We are a farm-machinery brand selling online and through rural dealers to rice and orchard growers.
We need a folding crop-spraying drone that an operator can drive to the field in a small truck.

1. It carries 20 litres (20 kg) of spray. With one battery and an empty tank it weighs no more than 38 kg, so that two people can lift it.
2. With a full tank it hovers for at least 5 minutes on one battery.
3. It sprays up to 14 litres a minute. Droplet size must change in flight, with no parts swapped.
4. Folded, it fits into 1.1 x 1.1 x 0.8 m. It folds and opens without tools, in gloves, with no hand force above 100 N.
5. It must refuse to start its motors while an arm is not locked open.
6. Our chargers fix the battery: 14 lithium cells in series, 52.22 V nominal. It must change without tools, in gloves.
7. Sealing to IP55. It lives with spray chemicals, sun, mud and washing down.
8. Spray residue must drain out between chemicals without dismantling anything.
9. It must sense obstacles ahead and behind, follow the ground and hold a satellite-guided line.
10. Courier drops and crashes cause most of our returns. A dealer with hand tools must be able to change a blade, a motor unit or a whole arm.
11. We plan for 20,000 a year, at a factory cost of no more than US$3,200 with one battery.
12. The maker is a general equipment manufacturer with its own machine shop, press shop, moulding hall, electronics line and assembly. Its suppliers cover foundry work, forging, profiles, tube work, composites, rubber, hollow plastics, powder metal, heat treatment and finishing.

# The design

**What the brief asks of the structure**

1. **Design mass.** The 38 kg limit plus 20 kg of liquid gives 58 kg. Hover then takes 58 x 9.81 / 4 = 142 N from each of four rotors. I design for twice that, 285 N, to leave thrust for gusts and steering.

2. **Worst moments.** The longer, rear arm is 630 mm from joint to rotor: 285 N x 0.63 m = 180 N m, or about 160 N m less the weight of arm and motor. At the rear end of the frame the same thrust bends each side member with 285 N x 0.50 m = 143 N m.

**Lifting 58 kg for five minutes**

3. **Four large rotors.** Four 1,270 mm rotors sweep 5.07 m² and need 3.9 kW of ideal hover power. Six of 900 mm sweep 3.8 m², need 4.4 kW, and add two more of every arm part. They could survive a dead motor, which four cannot. Cost and endurance decide for four.

4. **Battery.** With losses I allow 7.3 kW, or 140 A. A pack of 15.5 Ah gives 15.5 / 140 x 60 = 6.6 minutes to empty. It sits behind the tank, where it offsets part of the liquid's forward weight.

5. **Direct drive.** Each rotor needs an estimated 7.5 N m at 1,830 rpm in hover and 15 N m at double thrust. The motor is rated at 8 N m with a 15 N m peak, so by estimate it needs no gearbox. That leaves 0.5 N m in hover and nothing at double thrust, so torque and winding heat must be measured on a stand. The wound stator, magnets and 6002 bearings are bought. We make the bell, base and shaft.

6. **Blades.** Laid-up carbon would be lighter, but 160,000 blades a year at this price call for moulding. They are glass-filled nylon in two shots, because a 10 mm section cools too slowly in one. At full thrust a blade pulls about 4.2 kN. Its eye has (32 - 10) x 10 = 220 mm², so it sees 19 MPa on average. The notch at the hole, and fatigue and creep in damp nylon, are still to be worked out and spin-tested.

**Folding into the truck**

7. **Folding arms.** With fixed arms the motors alone stand 1.4 m apart, so folding blades is not enough. The front arms swing back by 124 degrees and the rear arms forward by 130. Both lie along the same flank, so the front joints sit 94 mm lower and the hinge pins lean 10 degrees: front arms sink as they fold and rear arms rise. The front ones fold first.

8. **Arm tubes.** Carbon tube, 40 mm outside and 36 inside, bought cut and drilled. Aluminium of the same size would add about 0.5 kg in all. The weakest place is the hose slot in a rear tube: 285 N x 0.47 m = 134 N m gives about 90 MPa.

9. **The lock.** A threaded collar takes several turns in grit and has no single shut position to sense. I use an M6 swing bolt with a cam lever.
   - Thrust presses on the upper heel of the joint, about 27 mm above the pin's and bolt's level: 160 N m / 0.027 m = 6 kN, some 3 kN each for pin and bolt.
   - The cam is set to an estimated 4.4 kN at centre and keeps 3.5 kN shut, so the joint just stays closed at full thrust. But the cam loses that 0.9 kN in 0.03 mm, so 0.02 mm of wear would use up the margin: the clamp needs a springier seat.
   - Friction at the cam's face, 13.5 mm from the pivot, and on the pivot's 6 mm radius takes 4.4 kN x 0.1 x 19.5 mm = 8.6 N m, or 86 N at the lever's 100 mm end. The cam's slope just before centre brings the peak to about 92 N.
   - A magnet in the lever faces a Hall switch in the tube. Each arm's controller reports its lock over the flight bus, and none starts its motor until all four report shut.

**A frame around a lift-out tank**

10. **Two castings and two beams.** A one-piece frame needs a very large die. Instead, a die-cast cross frame at each end carries the hinge roots, and two extruded 25 x 50 x 4 mm beams join them, sloping 12 degrees between the two arm levels. The tank drops into the 260 mm between the beams. Fitted 10 mm sleeve nuts take 143 N m / 30 mm = 4.8 kN each.

11. **Tank.** HDPE, blow-moulded; rotational moulding is too slow for 20,000 a year. It rests on three load cells, which report the liquid left. Its weight and two saddles locate it, with no latch.

**Changing the droplets in flight**

12. **Spinning discs.** A nozzle's droplet size is tied to its opening and pressure. Two toothed discs under the rear rotors set it by speed, up to 15,000 rpm. Each has its own 8 l/min pump with a magnetic drive through a solid wall, so the pumps need no shaft seal. A normally closed valve stands at each disc.

**How the pieces are made**

- Cross frames, hinge sleeves, motor mounts, bells and blade clamps: die-cast A380, with only fits and holes machined. Draft and even walls shape them.
- Beams and divider: extruded 6063-T6, cut and drilled, with the beams' ends milled. Skids: bent 22 x 2 mm 6061-T6 tube.
- Lock levers: sintered steel, hardened. Shafts: turned 420 stainless steel.
- Guards, stalks and battery handle: PA6-GF30. Pump parts: PP-GF30, which can be welded. Covers: PC-ABS. All are moulded, and the guards and stalks are split so that they close round their contents.
- Plates, bracket and bus bars: stamped.
- Bought: radars, cameras, antennas, flight computer, pumps' motors, valves, cells and connectors.

**Wires and hoses**

- A distribution board in the tail feeds each arm through two AWG8 wires at 41 A. Front supplies run inside the beams.
- Each arm's loom crosses its hinge with a loop and ends in ring lugs and plugs, so the arm can come off.
- Rear arms also carry a 10 mm hose.
- Motor controllers sit in sealed rooms in the motor mounts.

**Putting it together, and taking it apart**

1. Join divider, beams and cross frames; fit load cells, flow meter and distribution board.
2. Bolt on the skids.
3. Build each arm with its motor unit, then pin it to the frame and fit its lock.
4. Fit the nose electronics and the covers.
5. Lower in the tank with its pumps.
6. Fit propellers, then battery and latch.

For service, a blade comes off with one bolt. For a motor unit, the guards and the controller's sink come off to free its leads, then the clamp cap and tube screw. An arm comes off with its hinge pin, once its lock is open and its leads, and at the rear its hose, are undone. The tank lifts out after two hoses and three plugs.

**Check against the brief**

1. Payload of 20 kg: not shown until the motors' torque is measured. The tank's 20 litres must be checked in the model. Mass: met at a 32 kg budget; the parts may end a kilogram or so above it.
2. Hover: 6.6 minutes to empty by calculation at 58 kg, or 6.0 at the 155 A drawn late in the flight; to be tested.
3. Flow: 16 l/min from two pumps; to be tested. Droplets adjust in flight, but full disc speed holds only to about 3 l/min a disc and falls to some 5,900 rpm at 8, so the finest droplets need low flow.
4. Folded size: met, about 0.85 x 0.9 x 0.65 m. No tools are needed, but the 8 mm tab of the lever's catch has yet to be tried in gloves, and widened if they slip. Lever force: missed. It is about 90 N by calculation, but only with grease and a push at the lever's very end; a dry cam would pass 100 N. The lever must grow longer, sized for a dry cam and a hand short of its end. The front locks must be rearranged to suit, since their open levers already clear the nose cover by only about 1 mm. To be tested.
5. Start lock-out: a sensor that held back only its own arm's motor would leave the other three free to start. So every controller waits until all four locks report shut, and takes silence for an open lock. To be tested.
6. Battery: met at 52.22 V, with a turn latch and a handle with 33 x 110 mm of hand room.
7. IP55: missed, and to be tested once the seals are in. Plugs under the nose and tail covers are not sealed types and the camera window is open, so sealing there rests on sealed units, varnish and grease. Both boards there need gasketed boxes, and the units sealed plugs, which add weight. The battery needs seals at its lid, button and lights, for only its manager is potted. Chemicals and sun: not shown. Solvents in sprays can crack the PC-ABS covers and swell the cap's EPDM gasket, so both need soak tests or another material, and the covers a UV-stable grade.
8. Draining: missed. Two plugs in the suction duct's floor, one near each end, drain tank and duct without dismantling. The floor falls 1 mm from the middle to both ends, and plugs in the end walls would leave about 3 mm on it. But small pools stay in the tank, round the level sensor and the strainer's foot; these two pockets must run out into the duct. A drain setting on the remote opens the disc valves. Whether that empties the hoses to the discs needs a trial; until then they have to be flushed through with water.
9. Sensing: provided by front and rear radar, stereo cameras and two satellite antennas; to be tested.
10. Dealer repair: met for blade, motor unit and arm. Courier drops are to be tested.
11. Cost: not costed. Moulded blades, castings, extrusions and the blown tank serve it, but quoted prices must be summed against US$3,200 before release.
12. Making: met; every process named above is the maker's own or a listed supplier's.

Other trade-offs: losing one rotor brings the aircraft down. The flight computer keeps it inside the mapped field, and the operator must keep people out of that field and back from its edge, by a distance to be worked out. Blade flutter is estimated at 3,500 rpm or more against a top speed of 3,080 at 52.22 V, but 59 rpm/V x 14 x 4.2 V = 3,470 on a full charge, and must be proved. The controllers therefore cap the speed at 3,500 / 1.2 = 2,900 rpm; double thrust needs only 1,830 x √2 = 2,590. The cross frames have estimated local peaks of 120 MPa, against a yield of some 160 for A380; fatigue at casting pores remains open and needs a load-cycling test. There is no separate stop button on the aircraft; the battery's switch cuts everything. Rotors surround that switch, so a stop key on the remote halts all motors. A hinged cap guards the key against a stray press, which in flight would drop the aircraft.

The model that follows does not yet have the longer lever with its rearranged front locks, the clamp's springier seat, the seals, or a way out of the tank's two pockets; these and the trial of the hoses hold up production. Before anyone flies it, lock check, speed cap, stop key and field limit must be in and tested, the distance from people worked out, and the blades proved against flutter and fatigue.

design.py (build123d, millimetres) builds the pieces and their assembly, and ends with product, the parts list, where each made piece names the folder of its shop programs. Part 1 of 5:

FILE: design.py
"""Folding crop-spraying quadcopter, 20 litres. x points to the nose, y to the left, and the skids stand on z = 0."""

from collections import defaultdict, namedtuple
from functools import cache
from math import atan2, copysign, cos, degrees, hypot, radians, sin, tan

from build123d import *


FRONT, REAR, LEFT, RIGHT = 1, -1, 1, -1
BOTH = (1, -1)
DRAFT = 1.5
WALL = 2.5  # covers and guards
COVE_R, SHUT_OFF = WALL / 2, 3  # mouldings: radius of inside corners, and lean of the edges where cavity and core meet
PITCH = {3: 0.5, 4: 0.7, 5: 0.8, 6: 1, 8: 1.25, 12: 1.75}

# Axes
ROTOR_X, ROTOR_Y, ROTOR_D = 1315 / 2, 1405 / 2, 1270
ARM_Z = {FRONT: 311, REAR: 405}
ARM_SWEEP = {FRONT: 55, REAR: 49}
ARM_LENGTH = {FRONT: 585, REAR: 630}  # joint face to rotor axis
ROTOR_CANT = {FRONT: 4, REAR: 3}
FOLD_CANT = 10  # the front arms sink and the rear arms rise as they fold
FOLD_RANGE = {FRONT: 124, REAR: 130}
ROTOR_ANGLE = {(FRONT, RIGHT): 170, (FRONT, LEFT): 24, (REAR, RIGHT): 72, (REAR, LEFT): 48}

# Centre frame
SLOPE = 12
BEAM_X, BEAM_Y, BEAM_W, BEAM_H = -165, 142.5, 25, 50  # BEAM_X: where the beam passes the height of the rear arms
BEAM_WALL, BEAM_GAP = 4, 10
FRAME_IN, FRAME_OUT = {FRONT: 277, REAR: -180}, {FRONT: 357, REAR: -280}
FRAME_HALF, FRAME_WALL, FRAME_FLOOR, HORN_WALL = 35, 4, 4, 6
HORN_LOCK, HORN_FOLD, HORN_SIDE, ROOT_LENGTH, HOOD_SCREW = 54, 60, 22, 20, (15, 44)
ROOT_DRAFT, ROOT_FLARE = 2.4, 11  # the die's slides draw at 45 degrees, up to 10 off the arms
CHEEK_LENGTH, CHEEK_T, CHEEK_HALF, CHEEK_PLAY, CHEEK_CUTTER, CHEEK_LEAD = {FRONT: 45, REAR: 37}, 6, 33, 0.1, 16, 1
EDGE_BREAK = 0.2  # on the milled edges of cheeks and forks, which are drawn square
TENON_W = 24.4  # the beams' ends are milled to this width
BEAM_BOLT_X, BEAM_BOLT_Z = {FRONT: 32, REAR: 24}, 15
FITTED_D, FITTED_HEAD = 10, (14, 2)
BEAM_WAY_D, BEAM_WAY_HOLES = 22, {"power": (0, -4.2, 10.4), "trunk": (3.6, 5.6, 5.4), "cell": (-4.4, 5.6, 3.2)}  # outward, up and d
DIVIDER_U, DIVIDER_W, DIVIDER_SCREW = 110, 20, 17
SIDE_PLATE_T = 3
PLATE_U, PLATE_L, PLATE_H, PLATE_T = 230, 92, 40, 1
CLIP_U, CLIP_DROP, CLIP_BORE = 345, 48, 4
CELL_U, CELL_L, CELL_W, CELL_T, CELL_H, CELL_SCREW, CELL_SEAT = 365, 56, 20, 5, 8, 21, 2
SADDLE_R, SADDLE_TOP, GROOVE_R, LEAD_BUSH = 8.8, 15, 9, 5  # the front cells' saddles lie in grooves of the tank and locate it
MODULE_U, MODULE_L, MODULE_W, MODULE_H, MODULE_SCREW = 196, 64, 34, 30, 38
METER_HALF, METER_BACK, METER_FRONT, METER_DROP, METER_SCREW, METER_PORT = 56, -16, 32, 50, 64, 42
BOARD_T = 1.6
SENSOR_CABLE, SPRAY_CABLE = 3.6, 5.5
POWER_WIRE, BUS_CABLE, THIN_CABLE, STALK_CABLE = 6.2, 3.6, 2.8, 4.4
GRIP = 0.08  # interference of a press fit in plastic

# Skids: corners of the tube's centre line as x, z
SKID_D, SKID_WALL, SKID_R, SKID_Y, SKID_SPLAY = 22, 2, 44, 185, 8
SKID_PATH = [(-308, 88), (-274, 11), (-152, 11), (-95, 77), (158, 77), (215, 11), (324, 11), (356, 90)]
LEG_X = {FRONT: 319, REAR: -211}
SOCKET_D, SOCKET_L, SOCKET_STOP, SOCKET_T, SOCKET_SCREW, SOCKET_BOLT, SOCKET_FLAT = 33, 56, 12, 6, 24, 38, 14

# Arm fold: X along the arm from the joint face, Y to the side that it folds to, Z along the pin
TUBE_D, TUBE_BORE, TUBE_START, TUBE_END = 40, 36, 8, 100
SLEEVE_D, SLEEVE_L, SLEEVE_BORE, SLEEVE_SCREW, SCREW_LAND, CABLE_WAY = 49, 66, 40.2, 24, 26, 36
PIN_Y, PIN_D, PIN_L, PIN_WASHER, BUSH_D, BUSH_L, BUSH_FLANGE = 36, 10, 50, 2, 12, 11, 0.99
KNUCKLE_R, KNUCKLE_HALF, FORK_IN, FORK_OUT, FORK_CUTTER = 11, 17, 18, 24.5, 8
HEEL_W, HEEL_Z = 24, 31
BARREL, BARREL_WAY = [(-29.5, 9), (-14, HEEL_Z), (18, HEEL_Z), (24, 3)], [(-23.5, 7), (-11, HEEL_Z - 7), (15.5, HEEL_Z - 7), (19, 3)]  # half sections of a hinge root
LOCK_Y, EYE_X, EYE_BOLT_L, EAR_T, ANVIL_X, ANVIL_Z = -38, -11, 40, 9.5, 12.5, 9.5
CAM_R, CAM_THROW, CAM_OVER, LEVER_W, LEVER_SLOT, BARREL_D = 10, 3.5, 8, 25, 8, 12  # the cam falls by 0.03 past centre
LEVER_L, TOE_X, MAGNET_X = 100, 75, 67
CAM_X = ANVIL_X + CAM_R + CAM_THROW * cos(radians(CAM_OVER))
CATCH_W, CATCH_T, CATCH_BARB, FINGER_T, FINGER_Y = 8, 2, 2, 1.3, -18.2
HOSE_D, HOSE_TIE, HOSE_EXIT, GROMMET_T = 10, 130, 190, 8
GROMMET_HOLES = {"loom": (0, 10, 11.4), "hose": (0, -11, HOSE_D), "lock": (3, 1, THIN_CABLE)}  # y, z and d, as the pod sees them

# Motor pod: x outward along the arm, z along the rotor axis, from where the two cross
MOUNT_END, MOUNT_HALF, MOUNT_TOP, MOUNT_WALL, NECK_WALL, CAP_DEPTH, CLAMP_GAP = -170, 25, 24, 3, 3.8, 38, 0.6
SADDLES, SADDLE_T, TUBE_SCREW, TUBE_BOSS = (-167, -108), 6, -137, 2
AIR_SLOT = [(-102, 1), (-101, -8, 3), (-81, -8, 3), (-80, 1)]  # in the cap: the bell draws air in here, along the fins and up through the stator
CLAMP_X = (-160, -110)
CLAMP_SCREWS = [(x, y * 29.5) for x in CLAMP_X for y in BOTH]
HEAD_BACK, HEAD_NOSE, HEAD_HALF, DECK_Z, DECK_T = -52, 45, 34, 36, 5
SINK_SCREWS = [(x, y * 37.5) for x in (-28, 22) for y in BOTH]
ESC_X, ESC_L, ESC_W, ESC_Z, SINK_T = -3, 88, 60, 3, 3
ESC_SCREWS = [(ESC_X + x * 39.5, y * 25.5) for x in BOTH for y in BOTH]
LAND_X, LAND_L, LAND_W, MAT_T = 17, 24, 46, 0.5  # the sink's land and its thermal pad, under the transistors
SEAL_GROOVE, SEAL_W, SEAL_DEPTH, SEAL_SQUEEZE = 2, 1.3, 1.1, 0.3
GLAND = [(19.5, 0), (18.5, 12, 3), (11.5, 19.5, 3)]  # half of the notch in the head's back wall, as y, z
GLAND_HOLES = {"plus": (5, 14.5, POWER_WIRE), "minus": (-5, 14.5, POWER_WIRE), "bus": (13, 7, BUS_CABLE), "lock": (3, 7, THIN_CABLE), "lamp": (-6.5, 7, THIN_CABLE), "spray": (-14.5, 7, STALK_CABLE)}  # y, z, d
TERMINAL_W, TERMINAL_H, LUG_GAP = 10, 8, 1
TERMINAL_FOOT = [(0, 0, 4.3), *((x * 2.94, y * 2.94, 1.85) for x in BOTH for y in BOTH)]  # its holes in a board
LAMP_X, LAMP_L, LAMP_W, LAMP_H = -148, 26, 25, 10
GUARD = {FRONT: (-3, 65, 54), REAR: (3, 74, 56)}  # centre, half length and half width of the drum
GUARD_Z = (-54, -19, 35, 49)
GUARD_LAND = 1.5  # height of the lip round the mouth
GUARD_SILL = (-47, 30)  # x and slope of the opening's lower edge, which crosses the cone without a feather
GUARD_NECK, GUARD_SOLE = {FRONT: 12, REAR: 28}, 1.6
GUARD_FIX_X, GUARD_FIX_Z, GUARD_SCREWS = (-33, 31), 20, ((27, -41), (-27, -41))
AERIAL_D, AERIAL_END = 7, -140

# Lift motor. The 96 mm bell takes a stator of 88 x 30
BELL_D, BELL_BORE, BELL_Z, BRIM_D, BRIM_Z, BRIM_T, HUB_Z, HUB_D = 96, 93, 51, 116, 89, 4, 100, 44
STATOR_D, STATOR_BORE, STATOR_Z, STATOR_H, AIR_GAP, SLOTS, POLES = 88, 40, 53, 30, 0.5, 36, 42
FOOT_D, FOOT_T, FOOT_CIRCLE, PILOT_D, PILOT_H = 66, 7, 54, 40, 3
SHAFT_D, BEARING_D, BEARING_W, BEARING_Z, SHOULDER_D = 15, 32, 9, (40, 75), 29
SHAFT_HEAD_D, SHAFT_HEAD_H, SHAFT_WASHER_T, PRESS = 19, 3, 3, 0.04
PHASES, PHASE_PIN, PHASE_SEAL, PHASE_STUB, PHASE_SOCKET_H = [(36.5, y) for y in (-13, 0, 13)], 4, 6.4, 3.8, 12
PHASE_FLANGE, PHASE_TOP = 1.5, 39
PRELOAD_GAP = 1.5  # room for the wave spring under the upper bearing

# Rotor
PIVOT_R, PIVOT_D, PIVOT_BUSH, YOKE_T, YOKE_R, ROOT_T, ROOT_R, SHIM_T, HUB_CIRCLE = 39, 8, 10, 4.5, 16, 10, 16, 0.5, 32
BLADE_Z = HUB_Z + YOKE_T + SHIM_T + ROOT_T / 2
BLADE_L = ROTOR_D / 2 - PIVOT_R
# Sections 12% thick with their mass at 37% of the chord keep flutter above the motor's top speed, also in damp nylon.
# station, leading edge, trailing edge, pitch angle, thickness, rise
BLADE = [(16, 14.5, -14.5, 0, 9.4, 0), (36, 15.5, -18, 5, 9.6, 0), (70, 21, -32, 15, 10, 1), (120, 27, -48, 18, 9.6, 3), (190, 27, -49, 15, 9, 5),
         (280, 24, -44, 12, 8, 8), (380, 20, -37, 10, 6.6, 11), (480, 15, -30, 8, 5, 14), (555, 8, -25, 7, 3.4, 17), (BLADE_L, -6, -20, 6, 1.8, 18)]
BLADE_LAND = 0.9
# The spar in the first eight sections: its share of the thickness, its front and its back as parts of the chord, and the sections with pips
SPAR_SHARE, SPAR_FRONT, SPAR_BACK, SPAR_PIPS = 0.4, 0.07, (0.6, 0.6, 0.62, 0.6, 0.6, 0.56, 0.5, 0.32), (3, 5, 6)

# Stalk and atomizer: as the pod, but turned about z, with the crank toward -x
CRANK, CRANK_TURN, STALK_D, BOOT_D, KNEE_Z = 58, 30, 27, 35, -134
ATOMIZER_D, ATOMIZER_TOP, ATOMIZER_FACE, SPINNER_D, SPINNER_H = 44, -192, -251, 36, 26
FEED_H, FEED_PORT, FEED_R, VALVE_X, DISC_D, DISC_Z = 17, -8, 10.5, 33, 70, -277
VALVE_SCREW_Y, VALVE_SCREW_Z, VALVE_FLANGE, PORT_X = 12, -3.4, 3, ATOMIZER_D / 2 + 2

# Tank and covers, each a faceted body with round edges: bearing and elevation of a facet's normal, and a point on it
TANK_WALL, TANK_R, TANK_BLEND, COVER_R = 2.5, 14, 4, 12
TANK_TOP = [(90, 2, (100, 216, 400)), (131, 0, (-70, 92, 450)), (178, 0, (-73, 0, 450)), (3, -14, (297, 0, 432)), (45, -8, (288, 150, 420)),
            (70, 87, (40, 150, 500)), (11, 74, (92, 150, 498)), (81, 48, (92, 216, 474)), (5, 50, (279, 100, 446)), (165, 62, (-60, 95, 497))]
TANK_TRUNK = [(90, 0, (100, 120.4, 350)), (178, 12, (-42, 0, 379)), (2, -4, (272, 0, 345)), (172, -75, (-40, 0, 331)), (0, 78, (0, 0, 450))]
TANK_SUMP = [(90, -2, (200, 118, 300)), (90, -38, (200, 117, 275)), (177, -3, (143, 0, 240)), (3, -6, (264, 0, 290)), (4, -50, (250, 0, 258)),
             (14, -82, (146, 0, 230)), (0, 90, (0, 0, 335))]
TANK_TONGUE = [(90, -1, (100, 23, 240)), (175, -3, (76, 0, 240)), (0, 0, (178, 0, 240)), (90, -87, (100, 0, 228)), (0, 90, (0, 0, 325))]
FILLER_X, FILLER_D, FILLER_Z, CAP_H = 46, 110, 522, 12.5
GASKET_T, GASKET_SQUEEZE, GASKET_W = 2, 1, 5
CAP_PITCH, THREAD_TURNS, THREAD_H, THREAD_DROP, THREAD_PLAY = 4, 1.25, 2.5, 6.5, 0.4  # the neck's thread starts THREAD_DROP under its rim
CAP_SEGMENTS, SEGMENT_ANGLE, SEGMENT_DROP = range(10, 360, 60), 40, 1.62
OUTLET_HOLE, STUB_D, STUB_BORE, STUB_H, DRAIN_Y, DRAIN_Z = 22, 18.6, 14.6, 14, 85, -33.5
LEVEL_AT, LEVEL_D = (210, 0), 12
NOSE_RIM = [(90, (300, 135)), (68, (368, 133)), (35, (497, 48)), (0, (499, 0))]
NOSE_HOOD = [(180, 19, (279, 0, 346)), (0, 90, (0, 0, 402)), (0, 82, (350, 0, 402)), (80, 50, (350, 104, 398))]
NOSE_CHIN = [(180, -20, (318, 0, 276)), (0, -90, (0, 0, 240)), (78, -32, (380, 127, 312))]
CHIN_LEAN = (-3, -3, -18, -25)
TAIL_RIM = [(90, (-200, 156)), (140, (-285, 150)), (180, (-320, 0))]
TAIL_FLOOR, TAIL_TOP = 344, 478
GATE_W, GATE_LAP, GATE_RELIEF = 12, 1.2, 0.7  # a hood is gated under its tip, and the lower cover's rim is relieved for the vestige
HOOD_SLOT = (6, 4.8)  # across the aircraft, for the scatter of the hoods' shrinkage
TAIL_HOOD = [(0, 3, (-180, 0, 440)), (0, 90, (0, 0, TAIL_TOP))]
TAIL_TRAY = [(0, -10, (-248, 0, 370)), (0, -90, (0, 0, TAIL_FLOOR)), (180, -32, (-314, 0, 395)), (100, -35, (-290, 140, 395))]
TRAY_DRAIN_D, TRAY_DRAINS = 4, [(-270, y * 40) for y in BOTH]  # in the tail tray's floor
RADAR_X, RADAR_D, RADAR_Z, RADAR_TOP, RADAR_SCREW = 433, 60, 400, 490, 20
GNSS_X, GNSS_Y = -222, 112
CHIN_SCREW, CHIN_FIX, TAIL_FIX = (450, 92), (342, 52), (-266, 66)
VENT_AT, VENT_W, VENT_H = 56, 12, 27  # along the nose's side
SEAM, SEAM_DEPTH = [(371, 124.5, 305.5), (444, 98, 288.4)], 0.8
SHELF_T, SHELF_SCREWS = 2, [(x, y * 58) for x in (300, 340) for y in BOTH]
HUB_X, HUB_L, HUB_W, STANDOFF = 391, 70, 112, 10  # cable board
HUB_SCREWS = [(HUB_X + x * 30, y * 51) for x in BOTH for y in BOTH]
POWER_X, POWER_L, POWER_W, POWER_Z = -230, 82, 140, 382  # distribution board
POWER_SCREWS = [(POWER_X + x * 36, y * 38) for x in BOTH for y in BOTH]
COMPUTER_X, RADIO_X = 316, 310
TIE_SCREW, TIE_U, TIE_REACH, TIE_H = {FRONT: (320, 88), REAR: (-247, 126)}, 66, 10, 6
# The boards' sockets: what each serves, its reference and its middle
ESC_SOCKETS = {"bus": ("J2", -32, 13), "lamp": ("J3", -32.5, -6.5), "spray": ("J4", -32, -16), "lock": ("J9", -32, 3)}
ESC_TERMINALS = {"plus": ("J1", -24.5, 6.5), "minus": ("J8", -24.5, -6.5)}
POWER_SOCKETS = {"battery": ("J1", -205, 0), "left bus": ("J6", -261, 29), "right bus": ("J7", -261, -29), "signal trunk": ("J8", -246, -29), "left antenna": ("J10", -261, 21),
                 "right antenna": ("J11", -261, -21), "radar": ("J12", -247, 21), "trunk": ("J13", -228, 29), "spray": ("J14", -228, -28)}
POWER_TERMINALS = {(end, side, pole): (f"J{20 + 2 * k + (side == RIGHT)}", x, side * 52) for side in BOTH
                   for k, (end, pole, x) in enumerate(((FRONT, "plus", -204), (FRONT, "minus", -218), (REAR, "plus", -242), (REAR, "minus", -256)))}
HUB_SOCKETS = {"trunk": ("J1", 364, 28), "computer": ("J2", 368, 0), "radio": ("J3", 364, -24), "left bus": ("J4", 375, 44), "right bus": ("J5", 375, -44), "signal trunk": ("J6", 368, -34),
               "left cell": ("J8", 403, 44), "right cell": ("J9", 403, -44), "left lamp": ("J10", 418, 36), "right lamp": ("J11", 418, -36),
               "forward stereo": ("J12", 418, 21), "downward stereo": ("J13", 418, -21), "camera": ("J14", 418, -7), "radar": ("J15", 418, 7)}
CAMERA_AT, CAMERA_D, CAMERA_FOOT = (456, 0, 276), 32, 412
STEREO_AT, STEREO_DOWN_X, STEREO_BASE, STEREO_SCREW = (462, 0, 334), 382, 56, 14
HEADLAMP_AT = (455, 56, 326)
BRACKET_X, BRACKET_T, BRACKET_W, BRACKET_DROP, BRACKET_LEG, BRACKET_R = -195, 2, 70, 76, 36, 4
COLLAR_X, COLLAR_L, COLLAR_D = 185, 95, 50

# Battery: from the middle of its rim
BATTERY_X, BATTERY_Z, BATTERY_L, BATTERY_W, BATTERY_DEPTH, LID_W, LID_H = -127, 446, 82, 224, 192, 246, 31.5
NOSE_L, NOSE_W, PLUG_X, PLUG_H = 54, 72, -78, 32  # the lid's overhang with the plug
PLUG_L, PLUG_W, POLE_Y, SHROUD, SHROUD_TOP = 16, 40, 11, 2, -7.5  # the pack has the hidden contacts, the aircraft the blades in a shroud
SIGNAL_PINS = [(x, 0) for x in (-4.5, -1.5, 1.5, 4.5)]
CELL_WIDTH, CELL_PITCH, CELL_PAD, WELL_L, WELL_W, WELL_DEPTH = 71, 14, 9.2, 64, 108, 14
SOCKET_PINS, SOCKET_PIN_D = [(x, pole * y) for pole in BOTH for x in (-5, 0, 5) for y in (8, 14)], 2.4
LID_SCREWS = [(x * 29, y * 118) for x in BOTH for y in BOTH]
MANAGER_Z, TAB_T, TAB_Y, FOAM_Y = (-12, 3), 2, 91, 90
GUIDE_W, GUIDE_H, GUIDE_T, GUIDE_SCREW = 32, 84, 3.6, 9.8
LATCH_AT, LATCH_T = (-204, 56), 4

# Pumps: from the floor of the chambers, under the tank's outlet
PUMP_AT, PUMP_Y, OUTLET_D = (101, 0, 213), 62, 30
COLLAR, FORK_Z, FORK_WIRE, FORK_Y = (31, 36), 7, 3, 16.5
CHAMBER_D, CHAMBER_H, IMPELLER_X, IMPELLER_D, NIPPLE_X, CAN_T = 60, 14, 7, 40, -23, 2
SPINDLE_D, SPINDLE_L, THRUST_Z = 4, 15, 9.2
PUMP_SCREWS = [(x * 27, y * 27) for x in BOTH for y in BOTH]
DUCT, DUCT_HALF = [(-26, 0), (-21, -16, 8), (0, -29, 8), (21, -16, 8), (26, 0)], 97
DUCT_R = 4.6  # the upper corners, before the wall is taken off

X, Y, Z = Vector(1, 0, 0), Vector(0, 1, 0), Vector(0, 0, 1)
CUT, KEEP = Mode.SUBTRACT, Mode.INTERSECT
ON_BASE = (Align.CENTER, Align.CENTER, Align.MIN)
Bore = namedtuple("Bore", "at along d depth kind", defaults=["drill"])  # kind: drill, blind, ream, sink, tap or blind tap


# ---------------------------------------------------------------- Datum planes

def polar(r, angle):
    return r * cos(radians(angle)), r * sin(radians(angle))


def circle_of(d, count, first=0):
    return [polar(d / 2, first + 360 * k / count) for k in range(count)]


def hexagon(flats, first=0):
    return circle_of(flats / cos(radians(30)), 6, first)


def at(plane, x=0, y=0, z=0):
    return plane.origin + plane.x_dir * x + plane.y_dir * y + plane.z_dir * z


def shifted(plane, x=0, y=0, z=0, turn=0):
    return Plane(plane.location * Location((x, y, z), (0, 0, turn)))


BEAM = Plane((BEAM_X, 0, ARM_Z[REAR]), X.rotate(Axis.Y, SLOPE), Z.rotate(Axis.Y, SLOPE))


def beam_z(x):
    return ARM_Z[REAR] - (x - BEAM_X) * tan(radians(SLOPE))


def arm_ways(end, side):
    """Level directions along an arm, and across it to the side that it folds to."""
    c, s = polar(1, ARM_SWEEP[end])
    return Vector(end * c, side * s), Vector(-end * s, side * c)


def pod_plane(end, side):
    out, across = arm_ways(end, side)
    c, s = polar(1, ROTOR_CANT[end])
    return Plane(Vector(end * ROTOR_X, side * ROTOR_Y, ARM_Z[end]) - across * s * BLADE_Z, out, Z * c + across * s)


def fold_plane(end, side, drop=0):
    out, across = arm_ways(end, side)
    c, s = polar(1, FOLD_CANT)
    return Plane(pod_plane(end, side).origin - out * ARM_LENGTH[end] - Z * drop, out, out.cross(across * c - Z * end * s))


def stalk_plane(side):
    return shifted(pod_plane(REAR, side), turn=side * CRANK_TURN)


def skid_point(x, z, side):
    return Vector(x, side * (SKID_Y - (z - SKID_D / 2) * tan(radians(SKID_SPLAY))), z)


def leg(end, side):
    """Where a skid's leg meets the underside of its cross frame, and the way down the leg."""
    top = skid_point(LEG_X[end], ARM_Z[end] - FRAME_HALF, side)
    return top, (skid_point(*SKID_PATH[-1 if end == FRONT else 0], side) - top).normalized()


def socket_plane(end, side):
    """z down the leg, y level."""
    top, down = leg(end, side)
    return Plane(top, Z.cross(down).cross(down), down)


def horn_point(end, side, back, across):
    out, way = arm_ways(end, side)
    p = fold_plane(end, side).origin - out * (ROOT_LENGTH + back) + way * across
    return p.X, p.Y


# ---------------------------------------------------------------- Sketches and common features

def corners(points, r=0, inset=0):
    """Start, direction there, end and radius of each rounded corner of a polygon that is moved in by inset."""
    if sum(a[0] * b[1] - a[1] * b[0] for a, b in zip(points, points[1:] + points[:1])) < 0:
        points = points[::-1]
    flat, found = [Vector(p[0], p[1]) for p in points], []
    for k, p in enumerate(flat):
        a, b = (p - flat[k - 1]).normalized(), (flat[(k + 1) % len(flat)] - p).normalized()
        turn, radius = atan2(a.cross(b).Z, a.dot(b)), points[k][2] if len(points[k]) > 2 else r
        radius = max(radius - inset * copysign(1, turn), 0.3) if radius else 0
        p, run = p + Z.cross(a + b) * inset / (1 + a.dot(b)), radius * tan(abs(turn) / 2)
        found.append((p - a * run, a, p + b * run, radius))
    return found


def outline(points, r=0, plane=Plane.XY, inset=0):
    """A polygon with corners of radius r; a third number on a point is that corner's own radius."""
    found, edges = corners(points, r, inset), []
    for (start, way, end, radius), following in zip(found, found[1:] + found[:1]):
        edges += [Edge.make_tangent_arc(start, way, end)] if radius else []
        edges.append(Edge.make_line(end, following[0]))
    return plane * Face(Wire(edges))


def span(x0, x1, y0, y1):
    return [(x0, y0), (x1, y0), (x1, y1), (x0, y1)]


def rect(length, width, x=0, y=0):
    return span(x - length / 2, x + length / 2, y - width / 2, y + width / 2)


def mirrored(points):
    return points + [(p[0], -p[1], *p[2:]) for p in points[::-1]]


def pad(points, z0, z1, r=0, draft=0, plane=Plane.XY, inset=0, mode=Mode.ADD):
    """An outline extruded from z0 to z1, narrowing by the draft on its way."""
    base = outline(points, r, plane.offset(z0), inset)
    if draft:
        loft([base, outline(points, r, plane.offset(z1), inset + abs(z1 - z0) * tan(radians(draft)))], ruled=True, mode=mode)
    else:
        extrude(base, z1 - z0, dir=plane.z_dir, mode=mode)


def parted_pad(points, half, r=0, draft=DRAFT):
    """An outline on the parting plane, drafted to both sides."""
    loft([outline(points, r, Plane.XY.offset(z), abs(z) * tan(radians(draft))) for z in (-half, 0, half)], ruled=True)


def turned(profile, plane=Plane.XY, r=0, mode=Mode.ADD):
    """A profile of radius and height, revolved about the plane's z."""
    revolve(outline(profile, r, Plane(plane.origin, plane.x_dir, -plane.y_dir)), Axis(plane.origin, plane.z_dir), mode=mode)


def boss(point, along, d, length, draft=0, mode=Mode.ADD, r=0):
    """r rounds the end at point."""
    turned([(0, 0), (d / 2, 0, r), (d / 2 - length * tan(radians(draft)), length), (0, length)], Plane(Vector(point), z_dir=along), mode=mode)


def bore(point, along, d, length, draft=0, r=0):
    boss(point, along, d, length, draft, CUT, r)


def level_edges(body, z):
    return [edge for edge in body.edges() if all(abs((edge @ t).Z - z) < 0.01 for t in (0, 0.5, 1))]


def roots(body, z):
    """The edges round all that stands on a level face."""
    return [edge for face in body.faces().filter_by(Axis.Z).filter_by_position(Axis.Z, z - 0.01, z + 0.01) for wire in face.inner_wires() for edge in wire.edges()]


def drill(holes):
    tools = []
    for h in holes:
        profile, axis = [(0, 0), (h.d / 2, 0), (h.d / 2, h.depth), (0, h.depth)], Plane(Vector(h.at), z_dir=h.along)
        if h.kind == "blind tap":
            core, depth = (h.d - PITCH[h.d]) / 2, h.depth + 3 * PITCH[h.d]
            profile[3:] = [(core, h.depth), (core, depth), (0, depth + 0.6 * core)]
        elif h.kind == "blind":
            profile[3] = (0, h.depth + 0.3 * h.d)
        elif h.kind == "sink":
            profile[2] = (h.d / 2 - h.depth, h.depth)
        tools.append(Solid.revolve(outline(profile, 0, Plane(axis.origin, axis.x_dir, -axis.y_dir)), 360, Axis(axis.origin, axis.z_dir)))
    add(tools, mode=CUT)


def faceted(facets, r, inset):
    """The body within the facets and their mirror images, with edges of radius r, less a skin of inset."""
    with BuildPart() as body:
        Box(2000, 2000, 2000)
        for bearing, elevation, (x, y, z) in facets:
            level, up = polar(1, elevation)
            for side in BOTH if bearing % 180 else (1,):
                normal = Vector(*polar(level, side * bearing), up)
                split(bisect_by=Plane(Vector(x, side * y, z) - normal * r, z_dir=normal), keep=Keep.BOTTOM)
    return body.part.solid().offset_3d(None, r - inset, kind=Kind.ARC)


# ---------------------------------------------------------------- Centre frame

def beam_bolts(end):
    x = FRAME_IN[end] - end * BEAM_BOLT_X[end]
    return [(x, beam_z(x) + z * BEAM_BOLT_Z) for z in BOTH]


def beam_way(end, side):
    """The middle of the hole by which the cables leave a beam; x points outward, y up."""
    return Plane((FRAME_IN[end] + end * 4, side * BEAM_Y, beam_z(FRAME_IN[end])), Y * side, X * side)


def on_beam(x, z):
    p = BEAM.to_local_coords(Vector(x, 0, z))
    return p.X, p.Z


BEAM_ENDS = [(FRAME_IN[end] - end * BEAM_GAP - BEAM_X) / cos(radians(SLOPE)) for end in (REAR, FRONT)]
BEAM_SECTION = (rect(BEAM_W, BEAM_H), rect(BEAM_W - 2 * BEAM_WALL, BEAM_H - 2 * BEAM_WALL))
PLATE_SCREWS = [(u * (PLATE_L / 2 - 5), w * (PLATE_H / 2 - 5)) for u in BOTH for w in BOTH]
CLIP_SCREWS = (16, -14)


def beam_holes(side):
    outer, inner, top = side * BEAM_W / 2, -side * BEAM_W / 2, BEAM_H / 2
    holes = [Bore((u, outer, w), Y * -side, FITTED_D, BEAM_W + 1, "ream") for end in BOTH for u, w in (on_beam(*p) for p in beam_bolts(end))]
    holes += [Bore((DIVIDER_U, outer, w * DIVIDER_SCREW), Y * -side, 5.3, BEAM_W + 1) for w in BOTH]
    holes += [Bore((u, inner, w), Y * side, 4, 6, "tap") for u, w in (on_beam(BATTERY_X + x * GUIDE_SCREW, beam_z(BATTERY_X)) for x in BOTH)]
    holes += [Bore((CELL_U + u * CELL_SCREW, 0, top), -Z, 4, 6, "tap") for u in BOTH] + [Bore((CELL_U + 9, 0, top), -Z, 9, 6), Bore((TIE_U, 0, -top), Z, 4, 6, "tap")]
    if side == RIGHT:
        holes += [Bore((PLATE_U + u, outer, w), Y, 3, 6, "tap") for u, w in PLATE_SCREWS] + [Bore((CLIP_U, outer, w), Y, 3, 6, "tap") for w in CLIP_SCREWS]
        holes += [Bore((MODULE_U + u * MODULE_SCREW, 0, -top), Z, 4, 6, "tap") for u in BOTH]
    return holes


def tenon_start(end):
    """Where the cutter's centre leaves the beam's side."""
    return BEAM_ENDS[end == FRONT] - end * (CHEEK_LENGTH[end] - BEAM_GAP + 7)


def side_beam(side):
    with BuildPart() as beam:
        pad(BEAM_SECTION[0], BEAM_ENDS[0] - 10, BEAM_ENDS[1] + 10, 2, plane=Plane.YZ)
        pad(BEAM_SECTION[1], BEAM_ENDS[0] - 10, BEAM_ENDS[1] + 10, 1, plane=Plane.YZ, mode=CUT)
        for u, keep in zip(BEAM_ENDS, (Keep.TOP, Keep.BOTTOM)):
            split(bisect_by=Plane((u, 0, 0), z_dir=X.rotate(Axis.Y, -SLOPE)), keep=keep)
        for end in BOTH:
            for y in BOTH:
                pad(rect(80, CHEEK_CUTTER, tenon_start(end) + end * (40 - CHEEK_CUTTER / 2), y * (TENON_W + CHEEK_CUTTER) / 2), -BEAM_H, BEAM_H, CHEEK_CUTTER / 2 - 0.01, mode=CUT)
        drill(beam_holes(side))
    return beam.part


def make_left_beam():
    return side_beam(LEFT)


def make_right_beam():
    return side_beam(RIGHT)


def slide_way(end, side):
    return Vector(end, side).normalized()


def frame_plan(end):
    corner = Vector(horn_point(end, LEFT, 0, HORN_FOLD))
    heel = corner - slide_way(end, LEFT) * HORN_SIDE
    return mirrored([(FRAME_IN[end], 168), (heel.X, heel.Y), (corner.X, corner.Y), horn_point(end, LEFT, 0, -HORN_LOCK), (FRAME_OUT[end], 145)])


def frame_gate(end):
    """The middle of the pad where the casting is gated, and the way out from it"""
    way = -slide_way(end, RIGHT)
    return Vector(horn_point(end, LEFT, 0, HORN_FOLD)) - slide_way(end, LEFT) * (HORN_SIDE / 2 + 1) + way * 0.3, way


def hood_screws(end):
    return [horn_point(end, side, HOOD_SCREW[0], across * HOOD_SCREW[1]) for side in BOTH for across in BOTH]


def socket_screws(end, side):
    return [at(socket_plane(end, side), y=y * SOCKET_SCREW) for y in BOTH]


def floor_screws(end):
    """M4 holes in a cross frame's floor: the lower cover's, the radio's or the radar bracket's, and the tie mounts'."""
    places = [CHIN_FIX, (RADIO_X, 34)] if end == FRONT else [TAIL_FIX, (BRACKET_X - 24, 22)]
    return [(x, side * y) for x, y in places + [TIE_SCREW[end]] for side in BOTH]


FLOOR_WAY_D, FLOOR_WAYS = 14, {FRONT: [], REAR: [(-230, 82), (-194, -84)]}  # cable holes


def frame_room(end, wall):
    """The walls are thicker behind the hinge roots"""
    inner, heel, corner, lock, outer = frame_plan(end)[:5]
    back = [tuple(Vector(p) - way * (HORN_WALL - FRAME_WALL))[:2] for p, way in ((corner, slide_way(end, LEFT) / (4 if end == FRONT else 2)), (lock, arm_ways(end, LEFT)[0]))]
    with BuildPart() as room:
        pad(mirrored([inner, heel, *back, outer]), FRAME_HALF, wall - FRAME_HALF, 7.5, DRAFT, inset=wall)
        fillet(room.edges().group_by(Axis.Z)[0], 1)
    return room.part


# Ribs behind the outer and the inner cheek, as distance from the inner wall and height
OUTER_RIB, INNER_RIB, RIB_T = [(2, 33), (9, 33), (42, -2, 35)], [(2, 33), (8, 33), (16, -12, 20), (46, -29), (47, -33)], 4


def cheek_rib(end, side, outer):
    """The outer rib runs on to a screw boss, which a web ties to the hinge root."""
    start = Vector(FRAME_IN[end], side * (BEAM_Y + outer * (BEAM_W + CHEEK_T) / 2))
    way = Vector(horn_point(end, side, HOOD_SCREW[0], -HOOD_SCREW[1])) - start if outer > 0 else X * end
    edge = OUTER_RIB + [(way.length, 2), (way.length, -33)] if outer > 0 else INNER_RIB
    with BuildPart() as rib:
        pad(edge + [(2, -33)], -5, 5, plane=Plane(start, way, way.cross(Z)))
        pad(rect(300, RIB_T), FRAME_HALF, -FRAME_HALF, 0, -1, Plane(start, way, Z), mode=KEEP)
    return rib.part


def root_barrel(end, side, section, r, length, narrowing):
    """A prism that runs back from the joint face, along its slide."""
    fold = fold_plane(end, side, ARM_Z[end])
    with BuildPart() as prism:
        loft([outline(mirrored(section), r, Plane(fold.origin - slide_way(end, side) * back, fold.y_dir, fold.x_dir), inset) for back, inset in ((0, 0), (length, narrowing))], ruled=True)
    return prism.part


def cable_way(end, side):
    return root_barrel(end, side, BARREL_WAY, 6, ROOT_LENGTH + 12, 0.8)


@cache
def frame_casting(end):
    """A tray across the aircraft with a hinge root at each end; z = 0 is the height of its arms."""
    floor, (gate, way) = FRAME_FLOOR - FRAME_HALF, frame_gate(end)
    with BuildPart() as frame:
        parted_pad(frame_plan(end), FRAME_HALF, 5)
        parted_pad([tuple(gate + slide_way(end, LEFT) * u + way * v)[:2] for u, v in span(-8.5, 8.5, -3, 0)], 5, 0, 0.55)
        add(frame_room(end, FRAME_WALL), mode=CUT)
        add([cheek_rib(end, side, outer) for side in BOTH for outer in BOTH])
        for side in BOTH:
            add(fold_plane(end, side, ARM_Z[end]).location * hinge_root())
            add(root_barrel(end, side, BARREL, 8, ROOT_LENGTH + 2, -0.6))
            add(cable_way(end, side), mode=CUT)
            for y in BOTH:
                parted_pad(rect(CHEEK_LENGTH[end] + 3, CHEEK_T + 2, FRAME_IN[end] - end * (CHEEK_LENGTH[end] - 3) / 2, side * BEAM_Y + y * (TENON_W + CHEEK_SPAN) / 4), CHEEK_HALF, 1.5, 1)
        for x, y in hood_screws(end) + (SHELF_SCREWS if end == FRONT else []):
            boss((x, y, FRAME_HALF), -Z, 8, 2 * FRAME_HALF - 2, -0.7)
        for x, y in hood_screws(end):
            pad(span(0, 12, -2, 2), FRAME_HALF - 1, floor - 1, 0, -1, Plane((x, y, 0), arm_ways(end, copysign(1, y))[0], Z))
        for x, y in floor_screws(end):
            boss((x, y, floor - 1), Z, 10, 5, 3)
        for p in socket_screws(end, LEFT) + socket_screws(end, RIGHT):
            boss((p.X, p.Y, floor - 1), Z, 13, 7, 3)
        if end == REAR:
            for x, y in POWER_SCREWS:
                boss((x, y, POWER_Z - ARM_Z[end]), -Z, 7, 9, -3)
    return frame.part


ROOT_BACK = -ROOT_LENGTH - 2
FORK_LUG = [(ROOT_BACK, 15), (-1, 15.5), (-1, PIN_Y - 13), (12, PIN_Y - 12, 11.5), *((x, PIN_Y + 12 - x * tan(radians(ROOT_FLARE)), r) for x, r in ((12, 11.5), (ROOT_BACK, 0)))]


@cache
def hinge_root():
    """The fork for the arm's pin, and the lugs of the swing bolt."""
    back, lean = ROOT_BACK, 35 * tan(radians(ROOT_DRAFT))
    with BuildPart() as root:
        pad(FORK_LUG, -30, 30)
        pad(mirrored([(back, FORK_OUT + 0.2 + lean), (13, FORK_OUT + 0.2)]), -60, 60, plane=Plane.XZ, mode=KEEP)
        pad(mirrored([(back, FORK_IN - 0.2 - lean), (13, FORK_IN - 0.2)]), -60, 60, plane=Plane.XZ, mode=CUT)
        for z in BOTH:
            pad(span(LOCK_Y - 8.5, -14, z * 3.6, z * 10.9), back, -2, 1.5, ROOT_DRAFT, Plane.YZ)
    return root.part


FORK_CUT = (PIN_Y - 10, PIN_Y + 22, -12.5)  # the cutter's centre from and to, and the floor that it leaves
FORK_PASSES = [z * place for z in BOTH for place in (FORK_IN - FORK_CUTTER / 2, FORK_OUT + FORK_CUTTER / 2)]
CHEEK_SPAN, CHEEK_LAND = BEAM_W + 2 * CHEEK_T, 7
CHEEK_FACE = BEAM_Y + CHEEK_SPAN / 2


def frame_holes(end):
    level = ARM_Z[end]
    holes = [Bore((x, y, FRAME_HALF), -Z, 4, 10, "blind tap") for x, y in hood_screws(end) + (SHELF_SCREWS if end == FRONT else [])]
    holes += [Bore((x, y, -FRAME_HALF), Z, 4, 10, "tap") for x, y in floor_screws(end)]
    holes += [Bore((x, y, -FRAME_HALF), Z, FLOOR_WAY_D, 5) for x, y in FLOOR_WAYS[end]]
    holes += [Bore((FRAME_IN[end] + end * 14, y * 55, -FRAME_HALF), Z, 4, 5) for y in BOTH]  # drains
    holes += [Bore((x, y, POWER_Z - level), -Z, 3, 7, "blind tap") for x, y in (POWER_SCREWS if end == REAR else [])]
    for side in BOTH:
        fold = fold_plane(end, side, level)
        holes += [Bore((p.X, p.Y, -FRAME_HALF), Z, 6, 12.5, "tap") for p in socket_screws(end, side)]
        holes += [Bore((FRAME_IN[end] - end, side * BEAM_Y, beam_z(FRAME_IN[end]) - level), X * end, BEAM_WAY_D, 10)]
        for x, z in beam_bolts(end):
            holes += [Bore((x, side * CHEEK_FACE, z - level), Y * -side, FITTED_D, CHEEK_SPAN + 1, "ream")]
        holes += [Bore(at(fold, 0, PIN_Y, FORK_OUT), -fold.z_dir, PIN_D, 2 * FORK_OUT + 1, "ream"), Bore(at(fold, EYE_X, LOCK_Y, 11), -fold.z_dir, 6, 22, "ream")]
        holes += [Bore(at(fold, EYE_X, LOCK_Y, z * 11), fold.z_dir * -z, 7.8, 1.5, "sink") for z in BOTH]
    return holes


def cross_frame(end):
    with BuildPart() as frame:
        add(frame_casting(end))
        for side in BOTH:
            fold = fold_plane(end, side, ARM_Z[end])
            pad(rect(60, TENON_W + CHEEK_PLAY, FRAME_IN[end] - end * 31, side * BEAM_Y), -FRAME_HALF, FRAME_HALF, CHEEK_CUTTER / 2, mode=CUT)
            mouth, half = FRAME_IN[end] - end * CHEEK_LENGTH[end], (TENON_W + CHEEK_PLAY) / 2
            pad([(mouth + end * u, side * BEAM_Y + v) for u, v in mirrored([(CHEEK_LEAD + 1, half - 1), (-1, half + CHEEK_LEAD + 1)])], -FRAME_HALF, FRAME_HALF, mode=CUT)
            for y in BOTH:
                pad(rect(60, CHEEK_CUTTER, FRAME_IN[end] - end * (30 + CHEEK_LAND), side * BEAM_Y + y * (CHEEK_SPAN + CHEEK_CUTTER) / 2), -CHEEK_HALF - 1, FRAME_HALF, CHEEK_CUTTER / 2 - 0.01, mode=CUT)
            for z in FORK_PASSES:
                pad(span(FORK_CUT[0] - FORK_CUTTER / 2, FORK_CUT[1], z - FORK_CUTTER / 2, z + FORK_CUTTER / 2), FORK_CUT[2], 14, FORK_CUTTER / 2 - 0.01,
                    plane=Plane(fold.origin, fold.y_dir, fold.x_dir), mode=CUT)
        drill(frame_holes(end))
    return frame.part


def make_front_frame():
    return cross_frame(FRONT)


def make_rear_frame():
    return cross_frame(REAR)


DIVIDER_HALF = BEAM_Y - BEAM_W / 2
DIVIDER_EDGE = [(BEAM_H / 2, DIVIDER_W / 2), (21, DIVIDER_W / 2), (21, 4.5), (10, 4.5), (7, 2)]
DIVIDER_TOP = BEAM_H / 2 - BEAM_Y * tan(radians(1))  # by its draft the tank's seat lies so much lower in the middle
DIVIDER_SECTION = mirrored([(DIVIDER_TOP, DIVIDER_W / 2), (18.5, DIVIDER_W / 2), (18.5, 4.5)] + DIVIDER_EDGE[3:] + [(-w, u) for w, u in DIVIDER_EDGE[::-1]])
DIVIDER_HOLES = ([Bore((0, y * DIVIDER_HALF, w * DIVIDER_SCREW), Y * -y, 5, 14, "blind tap") for y in BOTH for w in BOTH]
                 + [Bore((0, y * place, w), way, 4, 7.5, "blind tap") for y in BOTH for w, way, place in ((DIVIDER_TOP, -Z, CELL_SCREW), (-BEAM_H / 2, Z, METER_SCREW))])


def make_divider():
    with BuildPart() as divider:
        pad(DIVIDER_SECTION, -DIVIDER_HALF, DIVIDER_HALF, 1, plane=Plane.ZX)
        drill(DIVIDER_HOLES)
    return divider.part


Blank = namedtuple("Blank", "points r holes t")  # a flat stamping; holes as x, y, d
SIDE_PLATE = Blank([(-12, -25), (56, -25), (56, 30), (44, 52), (16, 50), (14, 30), (5, 30), (-7, 84), (-28, 80), (-12, 8)], 3,
                   [(0, w * DIVIDER_SCREW, 5.3) for w in BOTH], SIDE_PLATE_T)
TYPE_PLATE = Blank(rect(PLATE_L, PLATE_H), 3, [(u, w, 3.4) for u, w in PLATE_SCREWS], PLATE_T)
SHELF_FIXES = [(COMPUTER_X, 34), (STEREO_AT[0], STEREO_SCREW), HEADLAMP_AT[:2], (HEADLAMP_AT[0] - 10, HEADLAMP_AT[1])]
SHELF = Blank(mirrored([(290, 66), (462, 66), (474, 36)]), 6,
              [(x, y, 4.5) for x, y in SHELF_SCREWS] + [(x, y, 3.4) for x, y in HUB_SCREWS + mirrored(SHELF_FIXES)] + [(436, y, 18) for y in (-26, 0, 26)] + [(344, y * 24, 12) for y in BOTH], SHELF_T)
BUS_BAR = Blank(span(PLUG_X - 7, -11, -8, 8), 3, [(PLUG_X, 0, 4.5), (-18, 0, 4.5)], 2)


def stamping(blank):
    with BuildPart() as plate:
        pad(blank.points, 0, blank.t, blank.r)
        for x, y, d in blank.holes:
            with Locations((x, y, blank.t)):
                Hole(d / 2)
    return plate.part


def make_side_plate():
    return stamping(SIDE_PLATE)


def make_type_plate():
    return stamping(TYPE_PLATE)


def make_avionics_shelf():
    return stamping(SHELF)


def make_bus_bar():
    return stamping(BUS_BAR)


BRACKET_TOP_HOLES, BRACKET_FACE_HOLES = [(-24, y * 22) for y in BOTH], [(y * 24, -44) for y in BOTH]


def make_radar_bracket():
    t = BRACKET_T
    with BuildPart() as bracket:
        pad([(-BRACKET_LEG, 0), (0, 0, 2 * t), (0, -BRACKET_DROP), (-t, -BRACKET_DROP), (-t, -t, t), (-BRACKET_LEG, -t)], -BRACKET_W / 2, BRACKET_W / 2, plane=Plane.XZ)
        fillet(bracket.edges().filter_by(Axis.Z).group_by(Axis.X)[0] + bracket.edges().filter_by(Axis.X).group_by(Axis.Z)[0], BRACKET_R)
        for x, y in BRACKET_TOP_HOLES:
            bore((x, y, 0), -Z, 4.5, t)
        for y, z in BRACKET_FACE_HOLES:
            bore((0, y, z), -X, 4.5, t)
    return bracket.part


def make_cable_clip():
    """Hangs on the beam's outer face (z = 0); the lead is pressed in between two jaws."""
    with BuildPart() as clip:
        pad(span(-11, 11, -CLIP_DROP - 7, 22), 0, WALL, 3)
        for y in BOTH:
            pad(rect(18, 2.2, 0, -CLIP_DROP + y * (CLIP_BORE / 2 + 0.85)), WALL, 9, 0.6, 1)
        for w in CLIP_SCREWS:
            bore((0, w, 0), Z, 3.4, WALL)
    return clip.part


# ---------------------------------------------------------------- Skids

def skid_corners(side):
    rear, front = (at(socket_plane(end, side), z=SOCKET_STOP) for end in (REAR, FRONT))
    return [rear, *(skid_point(x, z, side) for x, z in SKID_PATH), front]


def skid_holes(side):
    return [Bore(at(p, -SKID_D / 2 - 1, 0, SOCKET_BOLT), p.x_dir, 5.3, SKID_D + 2) for p in (socket_plane(end, side) for end in BOTH)]


def skid(side):
    points = skid_corners(side)
    with BuildPart() as tube:
        with BuildLine():
            FilletPolyline(*points, radius=SKID_R)
        with BuildSketch(Plane(points[0], z_dir=points[1] - points[0])):
            Circle(SKID_D / 2)
            Circle(SKID_D / 2 - SKID_WALL, mode=CUT)
        sweep()
        drill(skid_holes(side))
    return tube.part


def make_left_skid():
    return skid(LEFT)


def make_right_skid():
    return skid(RIGHT)


def socket_flange(end):
    """The underside of the cross frame as the socket sees it, z pointing away from the frame."""
    p = socket_plane(end, LEFT)
    return Plane((0, 0, 0), Y, (-p.x_dir.Z, 0, -p.z_dir.Z))

def socket_casting(end):
    flange = socket_flange(end)
    with BuildPart() as plate:
        pad(mirrored([(-21, 12), (-9, SOCKET_SCREW + 9), (9, SOCKET_SCREW + 9), (21, 12)]), -12, 18, 7, 0.6)
        split(bisect_by=flange.offset(SOCKET_T), keep=Keep.BOTTOM)
    with BuildPart() as socket:
        boss((0, 0, -10), Z, SOCKET_D, SOCKET_L + 10, 1)
        for x in BOTH:  # flats for the bolt's head and nut
            split(bisect_by=Plane((x * (SOCKET_FLAT - 0.03), 0, SOCKET_BOLT), z_dir=(x, 0, 0.01)), keep=Keep.BOTTOM)
        add(plate.part)
        split(bisect_by=flange)
        bore((0, 0, SOCKET_L), -Z, SKID_D - 0.6, SOCKET_L - SOCKET_STOP - 0.5, 1)
        bore((0, 0, SOCKET_STOP + 1), -Z, SKID_D - 5, 24, -2)
    return socket.part


def socket_holes(end):
    flange = socket_flange(end)
    return [Bore((0, 0, SOCKET_L), -Z, SKID_D + 0.2, SOCKET_L - SOCKET_STOP, "blind"), *(Bore(at(flange, x * SOCKET_SCREW), flange.z_dir, 6.6, SOCKET_T + 1) for x in BOTH),
            Bore((-SOCKET_FLAT - 1, 0, SOCKET_BOLT), X, 5.3, 2 * SOCKET_FLAT + 2)]


def leg_socket(end):
    with BuildPart() as socket:
        add(socket_casting(end))
        drill(socket_holes(end))
    return socket.part


def make_front_leg_socket():
    return leg_socket(FRONT)


def make_rear_leg_socket():
    return leg_socket(REAR)


# ---------------------------------------------------------------- Arm fold and its lock

SLEEVE_CORES = [(-11, z * 23) for z in BOTH]  # pins that cool the thickest places


@cache
def sleeve_casting():
    with BuildPart() as gussets:
        pad([(0, 12), (46, 12), (46, 16), (6, PIN_Y + 8), (0, PIN_Y + 9)], -16, 16)
        pad(mirrored([(0, 15.5), (50, 14.6)]), -60, 60, plane=Plane.XZ, mode=KEEP)
        pad(mirrored([(5, 10), (50, 11.2)]), -60, 60, plane=Plane.XZ, mode=CUT)
    with BuildPart() as heels:
        pad(rect(HEEL_W, 2 * HEEL_Z), 0, 52, 4, 2, Plane.YZ)
        pad(mirrored([(0, HEEL_Z + 1), (10, HEEL_Z + 1), (52, 19)]), -60, 60, plane=Plane.XZ, mode=KEEP)
        pad(rect(HEEL_W - 12, 80), 6, 52, 0, -1, Plane.YZ, mode=CUT)
    with BuildPart() as sleeve:
        boss((0, 0, 0), X, SLEEVE_D, SLEEVE_L, 1)
        turned(mirrored([(0, KNUCKLE_HALF + 0.3), (KNUCKLE_R - 1.3, KNUCKLE_HALF + 0.3), (KNUCKLE_R, KNUCKLE_HALF - 1)]), Plane((0, PIN_Y, 0), Y, Z))
        add([gussets.part, heels.part])
        pad(rect(HEEL_W - 8, 2 * SCREW_LAND), 0, SLEEVE_SCREW + 6, 0, 1, Plane.YZ)
        pad(mirrored([(-7, HEEL_Z - 1), (-33, 26), (LOCK_Y - 9.5, 15.5)]), 0, EAR_T, 4, 2, Plane.YZ)
        pad(span(LOCK_Y - 14, LOCK_Y + 3.6, -3.6, 3.6), EAR_T, 0, 3, 2, Plane.YZ, mode=CUT)
        for z in BOTH:  # the shut cam lies behind these lips, which keep the bolt in its slot
            pad(span(LOCK_Y - 9, LOCK_Y - 6, z * 4.2, z * 13), EAR_T - 1, ANVIL_X, 1, 3, Plane.YZ)
        for place in SLEEVE_CORES:
            bore((0, *place), X, 5, 3, 6)
        bore((SLEEVE_L, 0, 0), -X, SLEEVE_BORE - 0.6, SLEEVE_L - TUBE_START - 0.4, 0.8)
        bore((0, 0, 0), X, CABLE_WAY + 0.6, TUBE_START + 1, 3)
        for z in BOTH:
            bore((0, PIN_Y, z * (KNUCKLE_HALF + 1)), Z * -z, BUSH_D - 0.8, KNUCKLE_HALF + 1, 2)
    return sleeve.part


SLEEVE_HOLES = [Bore((0, PIN_Y, KNUCKLE_HALF), -Z, BUSH_D, 2 * KNUCKLE_HALF + 1, "ream"), *(Bore((SLEEVE_SCREW, 0, z * SCREW_LAND), Z * -z, 5, 8, "tap") for z in BOTH),
                *(Bore((0, LOCK_Y, z * ANVIL_Z), X, 8, EAR_T + 3, "tap") for z in BOTH)]


def make_hinge_sleeve():
    with BuildPart() as sleeve:
        add(sleeve_casting())
        bore((TUBE_START, 0, 0), X, SLEEVE_BORE, SLEEVE_L)
        for z in BOTH:
            bore((0, PIN_Y, z * KNUCKLE_HALF), Z * z, 2 * KNUCKLE_R, 1)
        drill(SLEEVE_HOLES)
    return sleeve.part


CAM_CENTRE, LEVER_BORE, SLOT_END = polar(CAM_THROW, 180 + CAM_OVER), BARREL_D + 0.15, 8
TOE = -LOCK_Y - TUBE_D / 2 - 0.15
LEVER_HOLES = [Bore((MAGNET_X, TOE, 0), -Y, 6.1, 3.2, "blind")]


def lever_blank():
    """The cam goes past centre, and the handle's toe then stops on the tube"""
    with BuildPart() as lever:
        pad([(-1, -10), (7.5, -7.5, 4), (16, -1.5, 8), (52, TOE - 9), (TOE_X, TOE - 8), (LEVER_L - 1, TOE - 13), (LEVER_L, TOE - 9.5), (TOE_X + 4, TOE - 5), (TOE_X, TOE), (60, TOE), (52, TOE - 4.5), (16, 4.5, 8),
             (7, 7.5, 4), (-2, 8.6)], -LEVER_W / 2, LEVER_W / 2, 1.5)
        boss((*CAM_CENTRE, -LEVER_W / 2), Z, 2 * CAM_R, LEVER_W)
        bore((0, 0, -LEVER_W / 2), Z, LEVER_BORE, LEVER_W)
    return lever.part


def make_lock_lever():
    with BuildPart() as lever:
        add(lever_blank())
        pad(span(-15, SLOT_END, -12, 12), -LEVER_SLOT / 2, LEVER_SLOT / 2, mode=CUT)
        drill(LEVER_HOLES)
    return lever.part


CATCH_X, CATCH_Z, HOOK_Y = CAM_X + MAGNET_X, LEVER_W / 2 + 0.3, LOCK_Y + TOE - 8.8


def make_lock_catch():
    """A saddle on the tube. Its cheek guides the lever in under a finger, whose barb snaps over it. The finger lies in the line of the lever's pull, so only a thumb under its tab lifts it.
    x and y are the fold's y and z"""
    r, t, z = TUBE_D / 2 + 0.1, FINGER_T, CATCH_Z
    with BuildPart() as catch:
        turned(span(r, r + CATCH_T, 0, CATCH_W))
        pad(span(-40, 0, -z, z), 0, CATCH_W, mode=CUT)
        pad([(FINGER_Y + 2, z), (FINGER_Y + 3, z + t), (HOOK_Y - 1, z + t), (HOOK_Y - 9, z + t + 2), (HOOK_Y - 9, z + 2), (HOOK_Y - 0.8, z - CATCH_BARB), (HOOK_Y, z - CATCH_BARB), (HOOK_Y, z)], 0, CATCH_W)
        pad([(FINGER_Y + 2, -z), (HOOK_Y + 3, -z), (HOOK_Y, -z - 1), (HOOK_Y, -z - CATCH_T), (FINGER_Y + 3, -z - CATCH_T)], 0, CATCH_W)
    return catch.part


def make_arm_collar():
    with BuildPart() as collar:
        Cylinder(COLLAR_D / 2, COLLAR_L, align=ON_BASE)
        Hole(TUBE_D / 2)
    return collar.part


# ---------------------------------------------------------------- Motor pod

def channel(z0, z1, nose, inset, mode=Mode.ADD):
    """The boxy sleeve round the tube's end, from its parting face at z0 to its chamfered back at z1."""
    way, plan = copysign(1, z1), span(MOUNT_END, nose, -MOUNT_HALF, MOUNT_HALF)
    loft([outline(plan, 4, Plane.XY.offset(z0), inset), outline(plan, 4, Plane.XY.offset(z1 - way * (7 + 0.4 * inset)), inset + 0.7),
          outline(span(MOUNT_END + 1.5, nose - 1.5, 7.7 - MOUNT_HALF - 0.6 * inset, MOUNT_HALF - 7.7 + 0.6 * inset), 4, Plane.XY.offset(z1 - way * inset), inset)], ruled=True, mode=mode)


HEAD_PLAN = span(HEAD_BACK, HEAD_NOSE, -HEAD_HALF, HEAD_HALF)


def mount_skin(inset):
    """With an inset, the head's back wall parts the controller's room from the neck's."""
    neck = inset * NECK_WALL / MOUNT_WALL
    with BuildPart() as skin:
        pad(HEAD_PLAN, 0, DECK_Z - inset * DECK_T / MOUNT_WALL, 7, DRAFT, inset=inset)
        fillet(skin.edges().group_by(Axis.Z)[-1], 1)
        channel(0, MOUNT_TOP, HEAD_BACK + (neck if inset else 12), neck)
    return skin.part


def gland_notch():
    with BuildPart() as notch:
        pad([*GLAND, *((-y, *rest) for y, *rest in GLAND[::-1])], HEAD_BACK - 3, HEAD_BACK + 5, plane=Plane.YZ)
    return notch.part


def saddles(skin, z0, z1):
    with BuildPart() as ribs:
        for x in SADDLES:
            pad(rect(SADDLE_T - 1, 80, x), z0, z1, 0, -DRAFT)
        add(skin, mode=KEEP)
    return ribs.part


def guard_fixes(side):
    """Where a guard's screws enter the drafted side of the mount; z points out."""
    return [Plane((x, side * (HEAD_HALF - GUARD_FIX_Z * tan(radians(DRAFT))), GUARD_FIX_Z), X, (0, side, tan(radians(DRAFT)))) for x in GUARD_FIX_X]


@cache
def mount_casting():
    with BuildPart() as mount:
        add(mount_skin(0))
        pad(mirrored([(HEAD_BACK - 7, MOUNT_HALF - 1.5), (HEAD_BACK + 2.6, HEAD_HALF - 2.2)]), 0, MOUNT_TOP - 8, 0, DRAFT)  # gussets lead the neck's walls into the head's
        boss((TUBE_SCREW, 0, MOUNT_TOP), Z, 12, TUBE_BOSS, 10)
        for x, y in CLAMP_SCREWS:
            pad(rect(12, 13, x, y - copysign(1, y)), 0, 7, 3, 2)
        for x, y in SINK_SCREWS:
            pad(rect(9, 11, x, y - copysign(1, y)), 0, 6, 4, 2)
        add(mount_skin(MOUNT_WALL), mode=CUT)
        add(saddles(mount_skin(1), 0, MOUNT_TOP))
        bore((MOUNT_END - 1, 0, 0), X, TUBE_D, 1 - MOUNT_END - TUBE_END)
        add(gland_notch(), mode=CUT)
        bore((0, 0, DECK_Z), -Z, PILOT_D - 1, DECK_T, -3)
    return mount.part


MOUNT_HOLES = ([Bore((0, 0, DECK_Z), -Z, PILOT_D, DECK_T + 1), Bore((TUBE_SCREW, 0, MOUNT_TOP + TUBE_BOSS), -Z, 5, 8, "tap")]
               + [Bore((x, y, DECK_Z), -Z, 5.5, DECK_T + 1) for x, y in circle_of(FOOT_CIRCLE, 4, 45)]
               + [Bore((x, y, 0), Z, d, 9, "tap") for places, d in ((CLAMP_SCREWS, 4), (SINK_SCREWS, 3)) for x, y in places]
               + [Bore((x, y, DECK_Z), -Z, PHASE_SEAL, DECK_T + 1) for x, y in PHASES]
               + [Bore(fix.origin, -fix.z_dir, 3, 5, "tap") for side in BOTH for fix in guard_fixes(side)])


def make_motor_mount():
    with BuildPart() as mount:
        add(mount_casting())
        drill(MOUNT_HOLES)
    return mount.part


def cap_skin(inset):
    with BuildPart() as skin:
        channel(-CLAMP_GAP, -CAP_DEPTH, HEAD_BACK + 12, inset)
        split(bisect_by=Plane((HEAD_BACK - 1.5, 0, 0), z_dir=X.rotate(Axis.Y, SHUT_OFF)), keep=Keep.BOTTOM)
    return skin.part
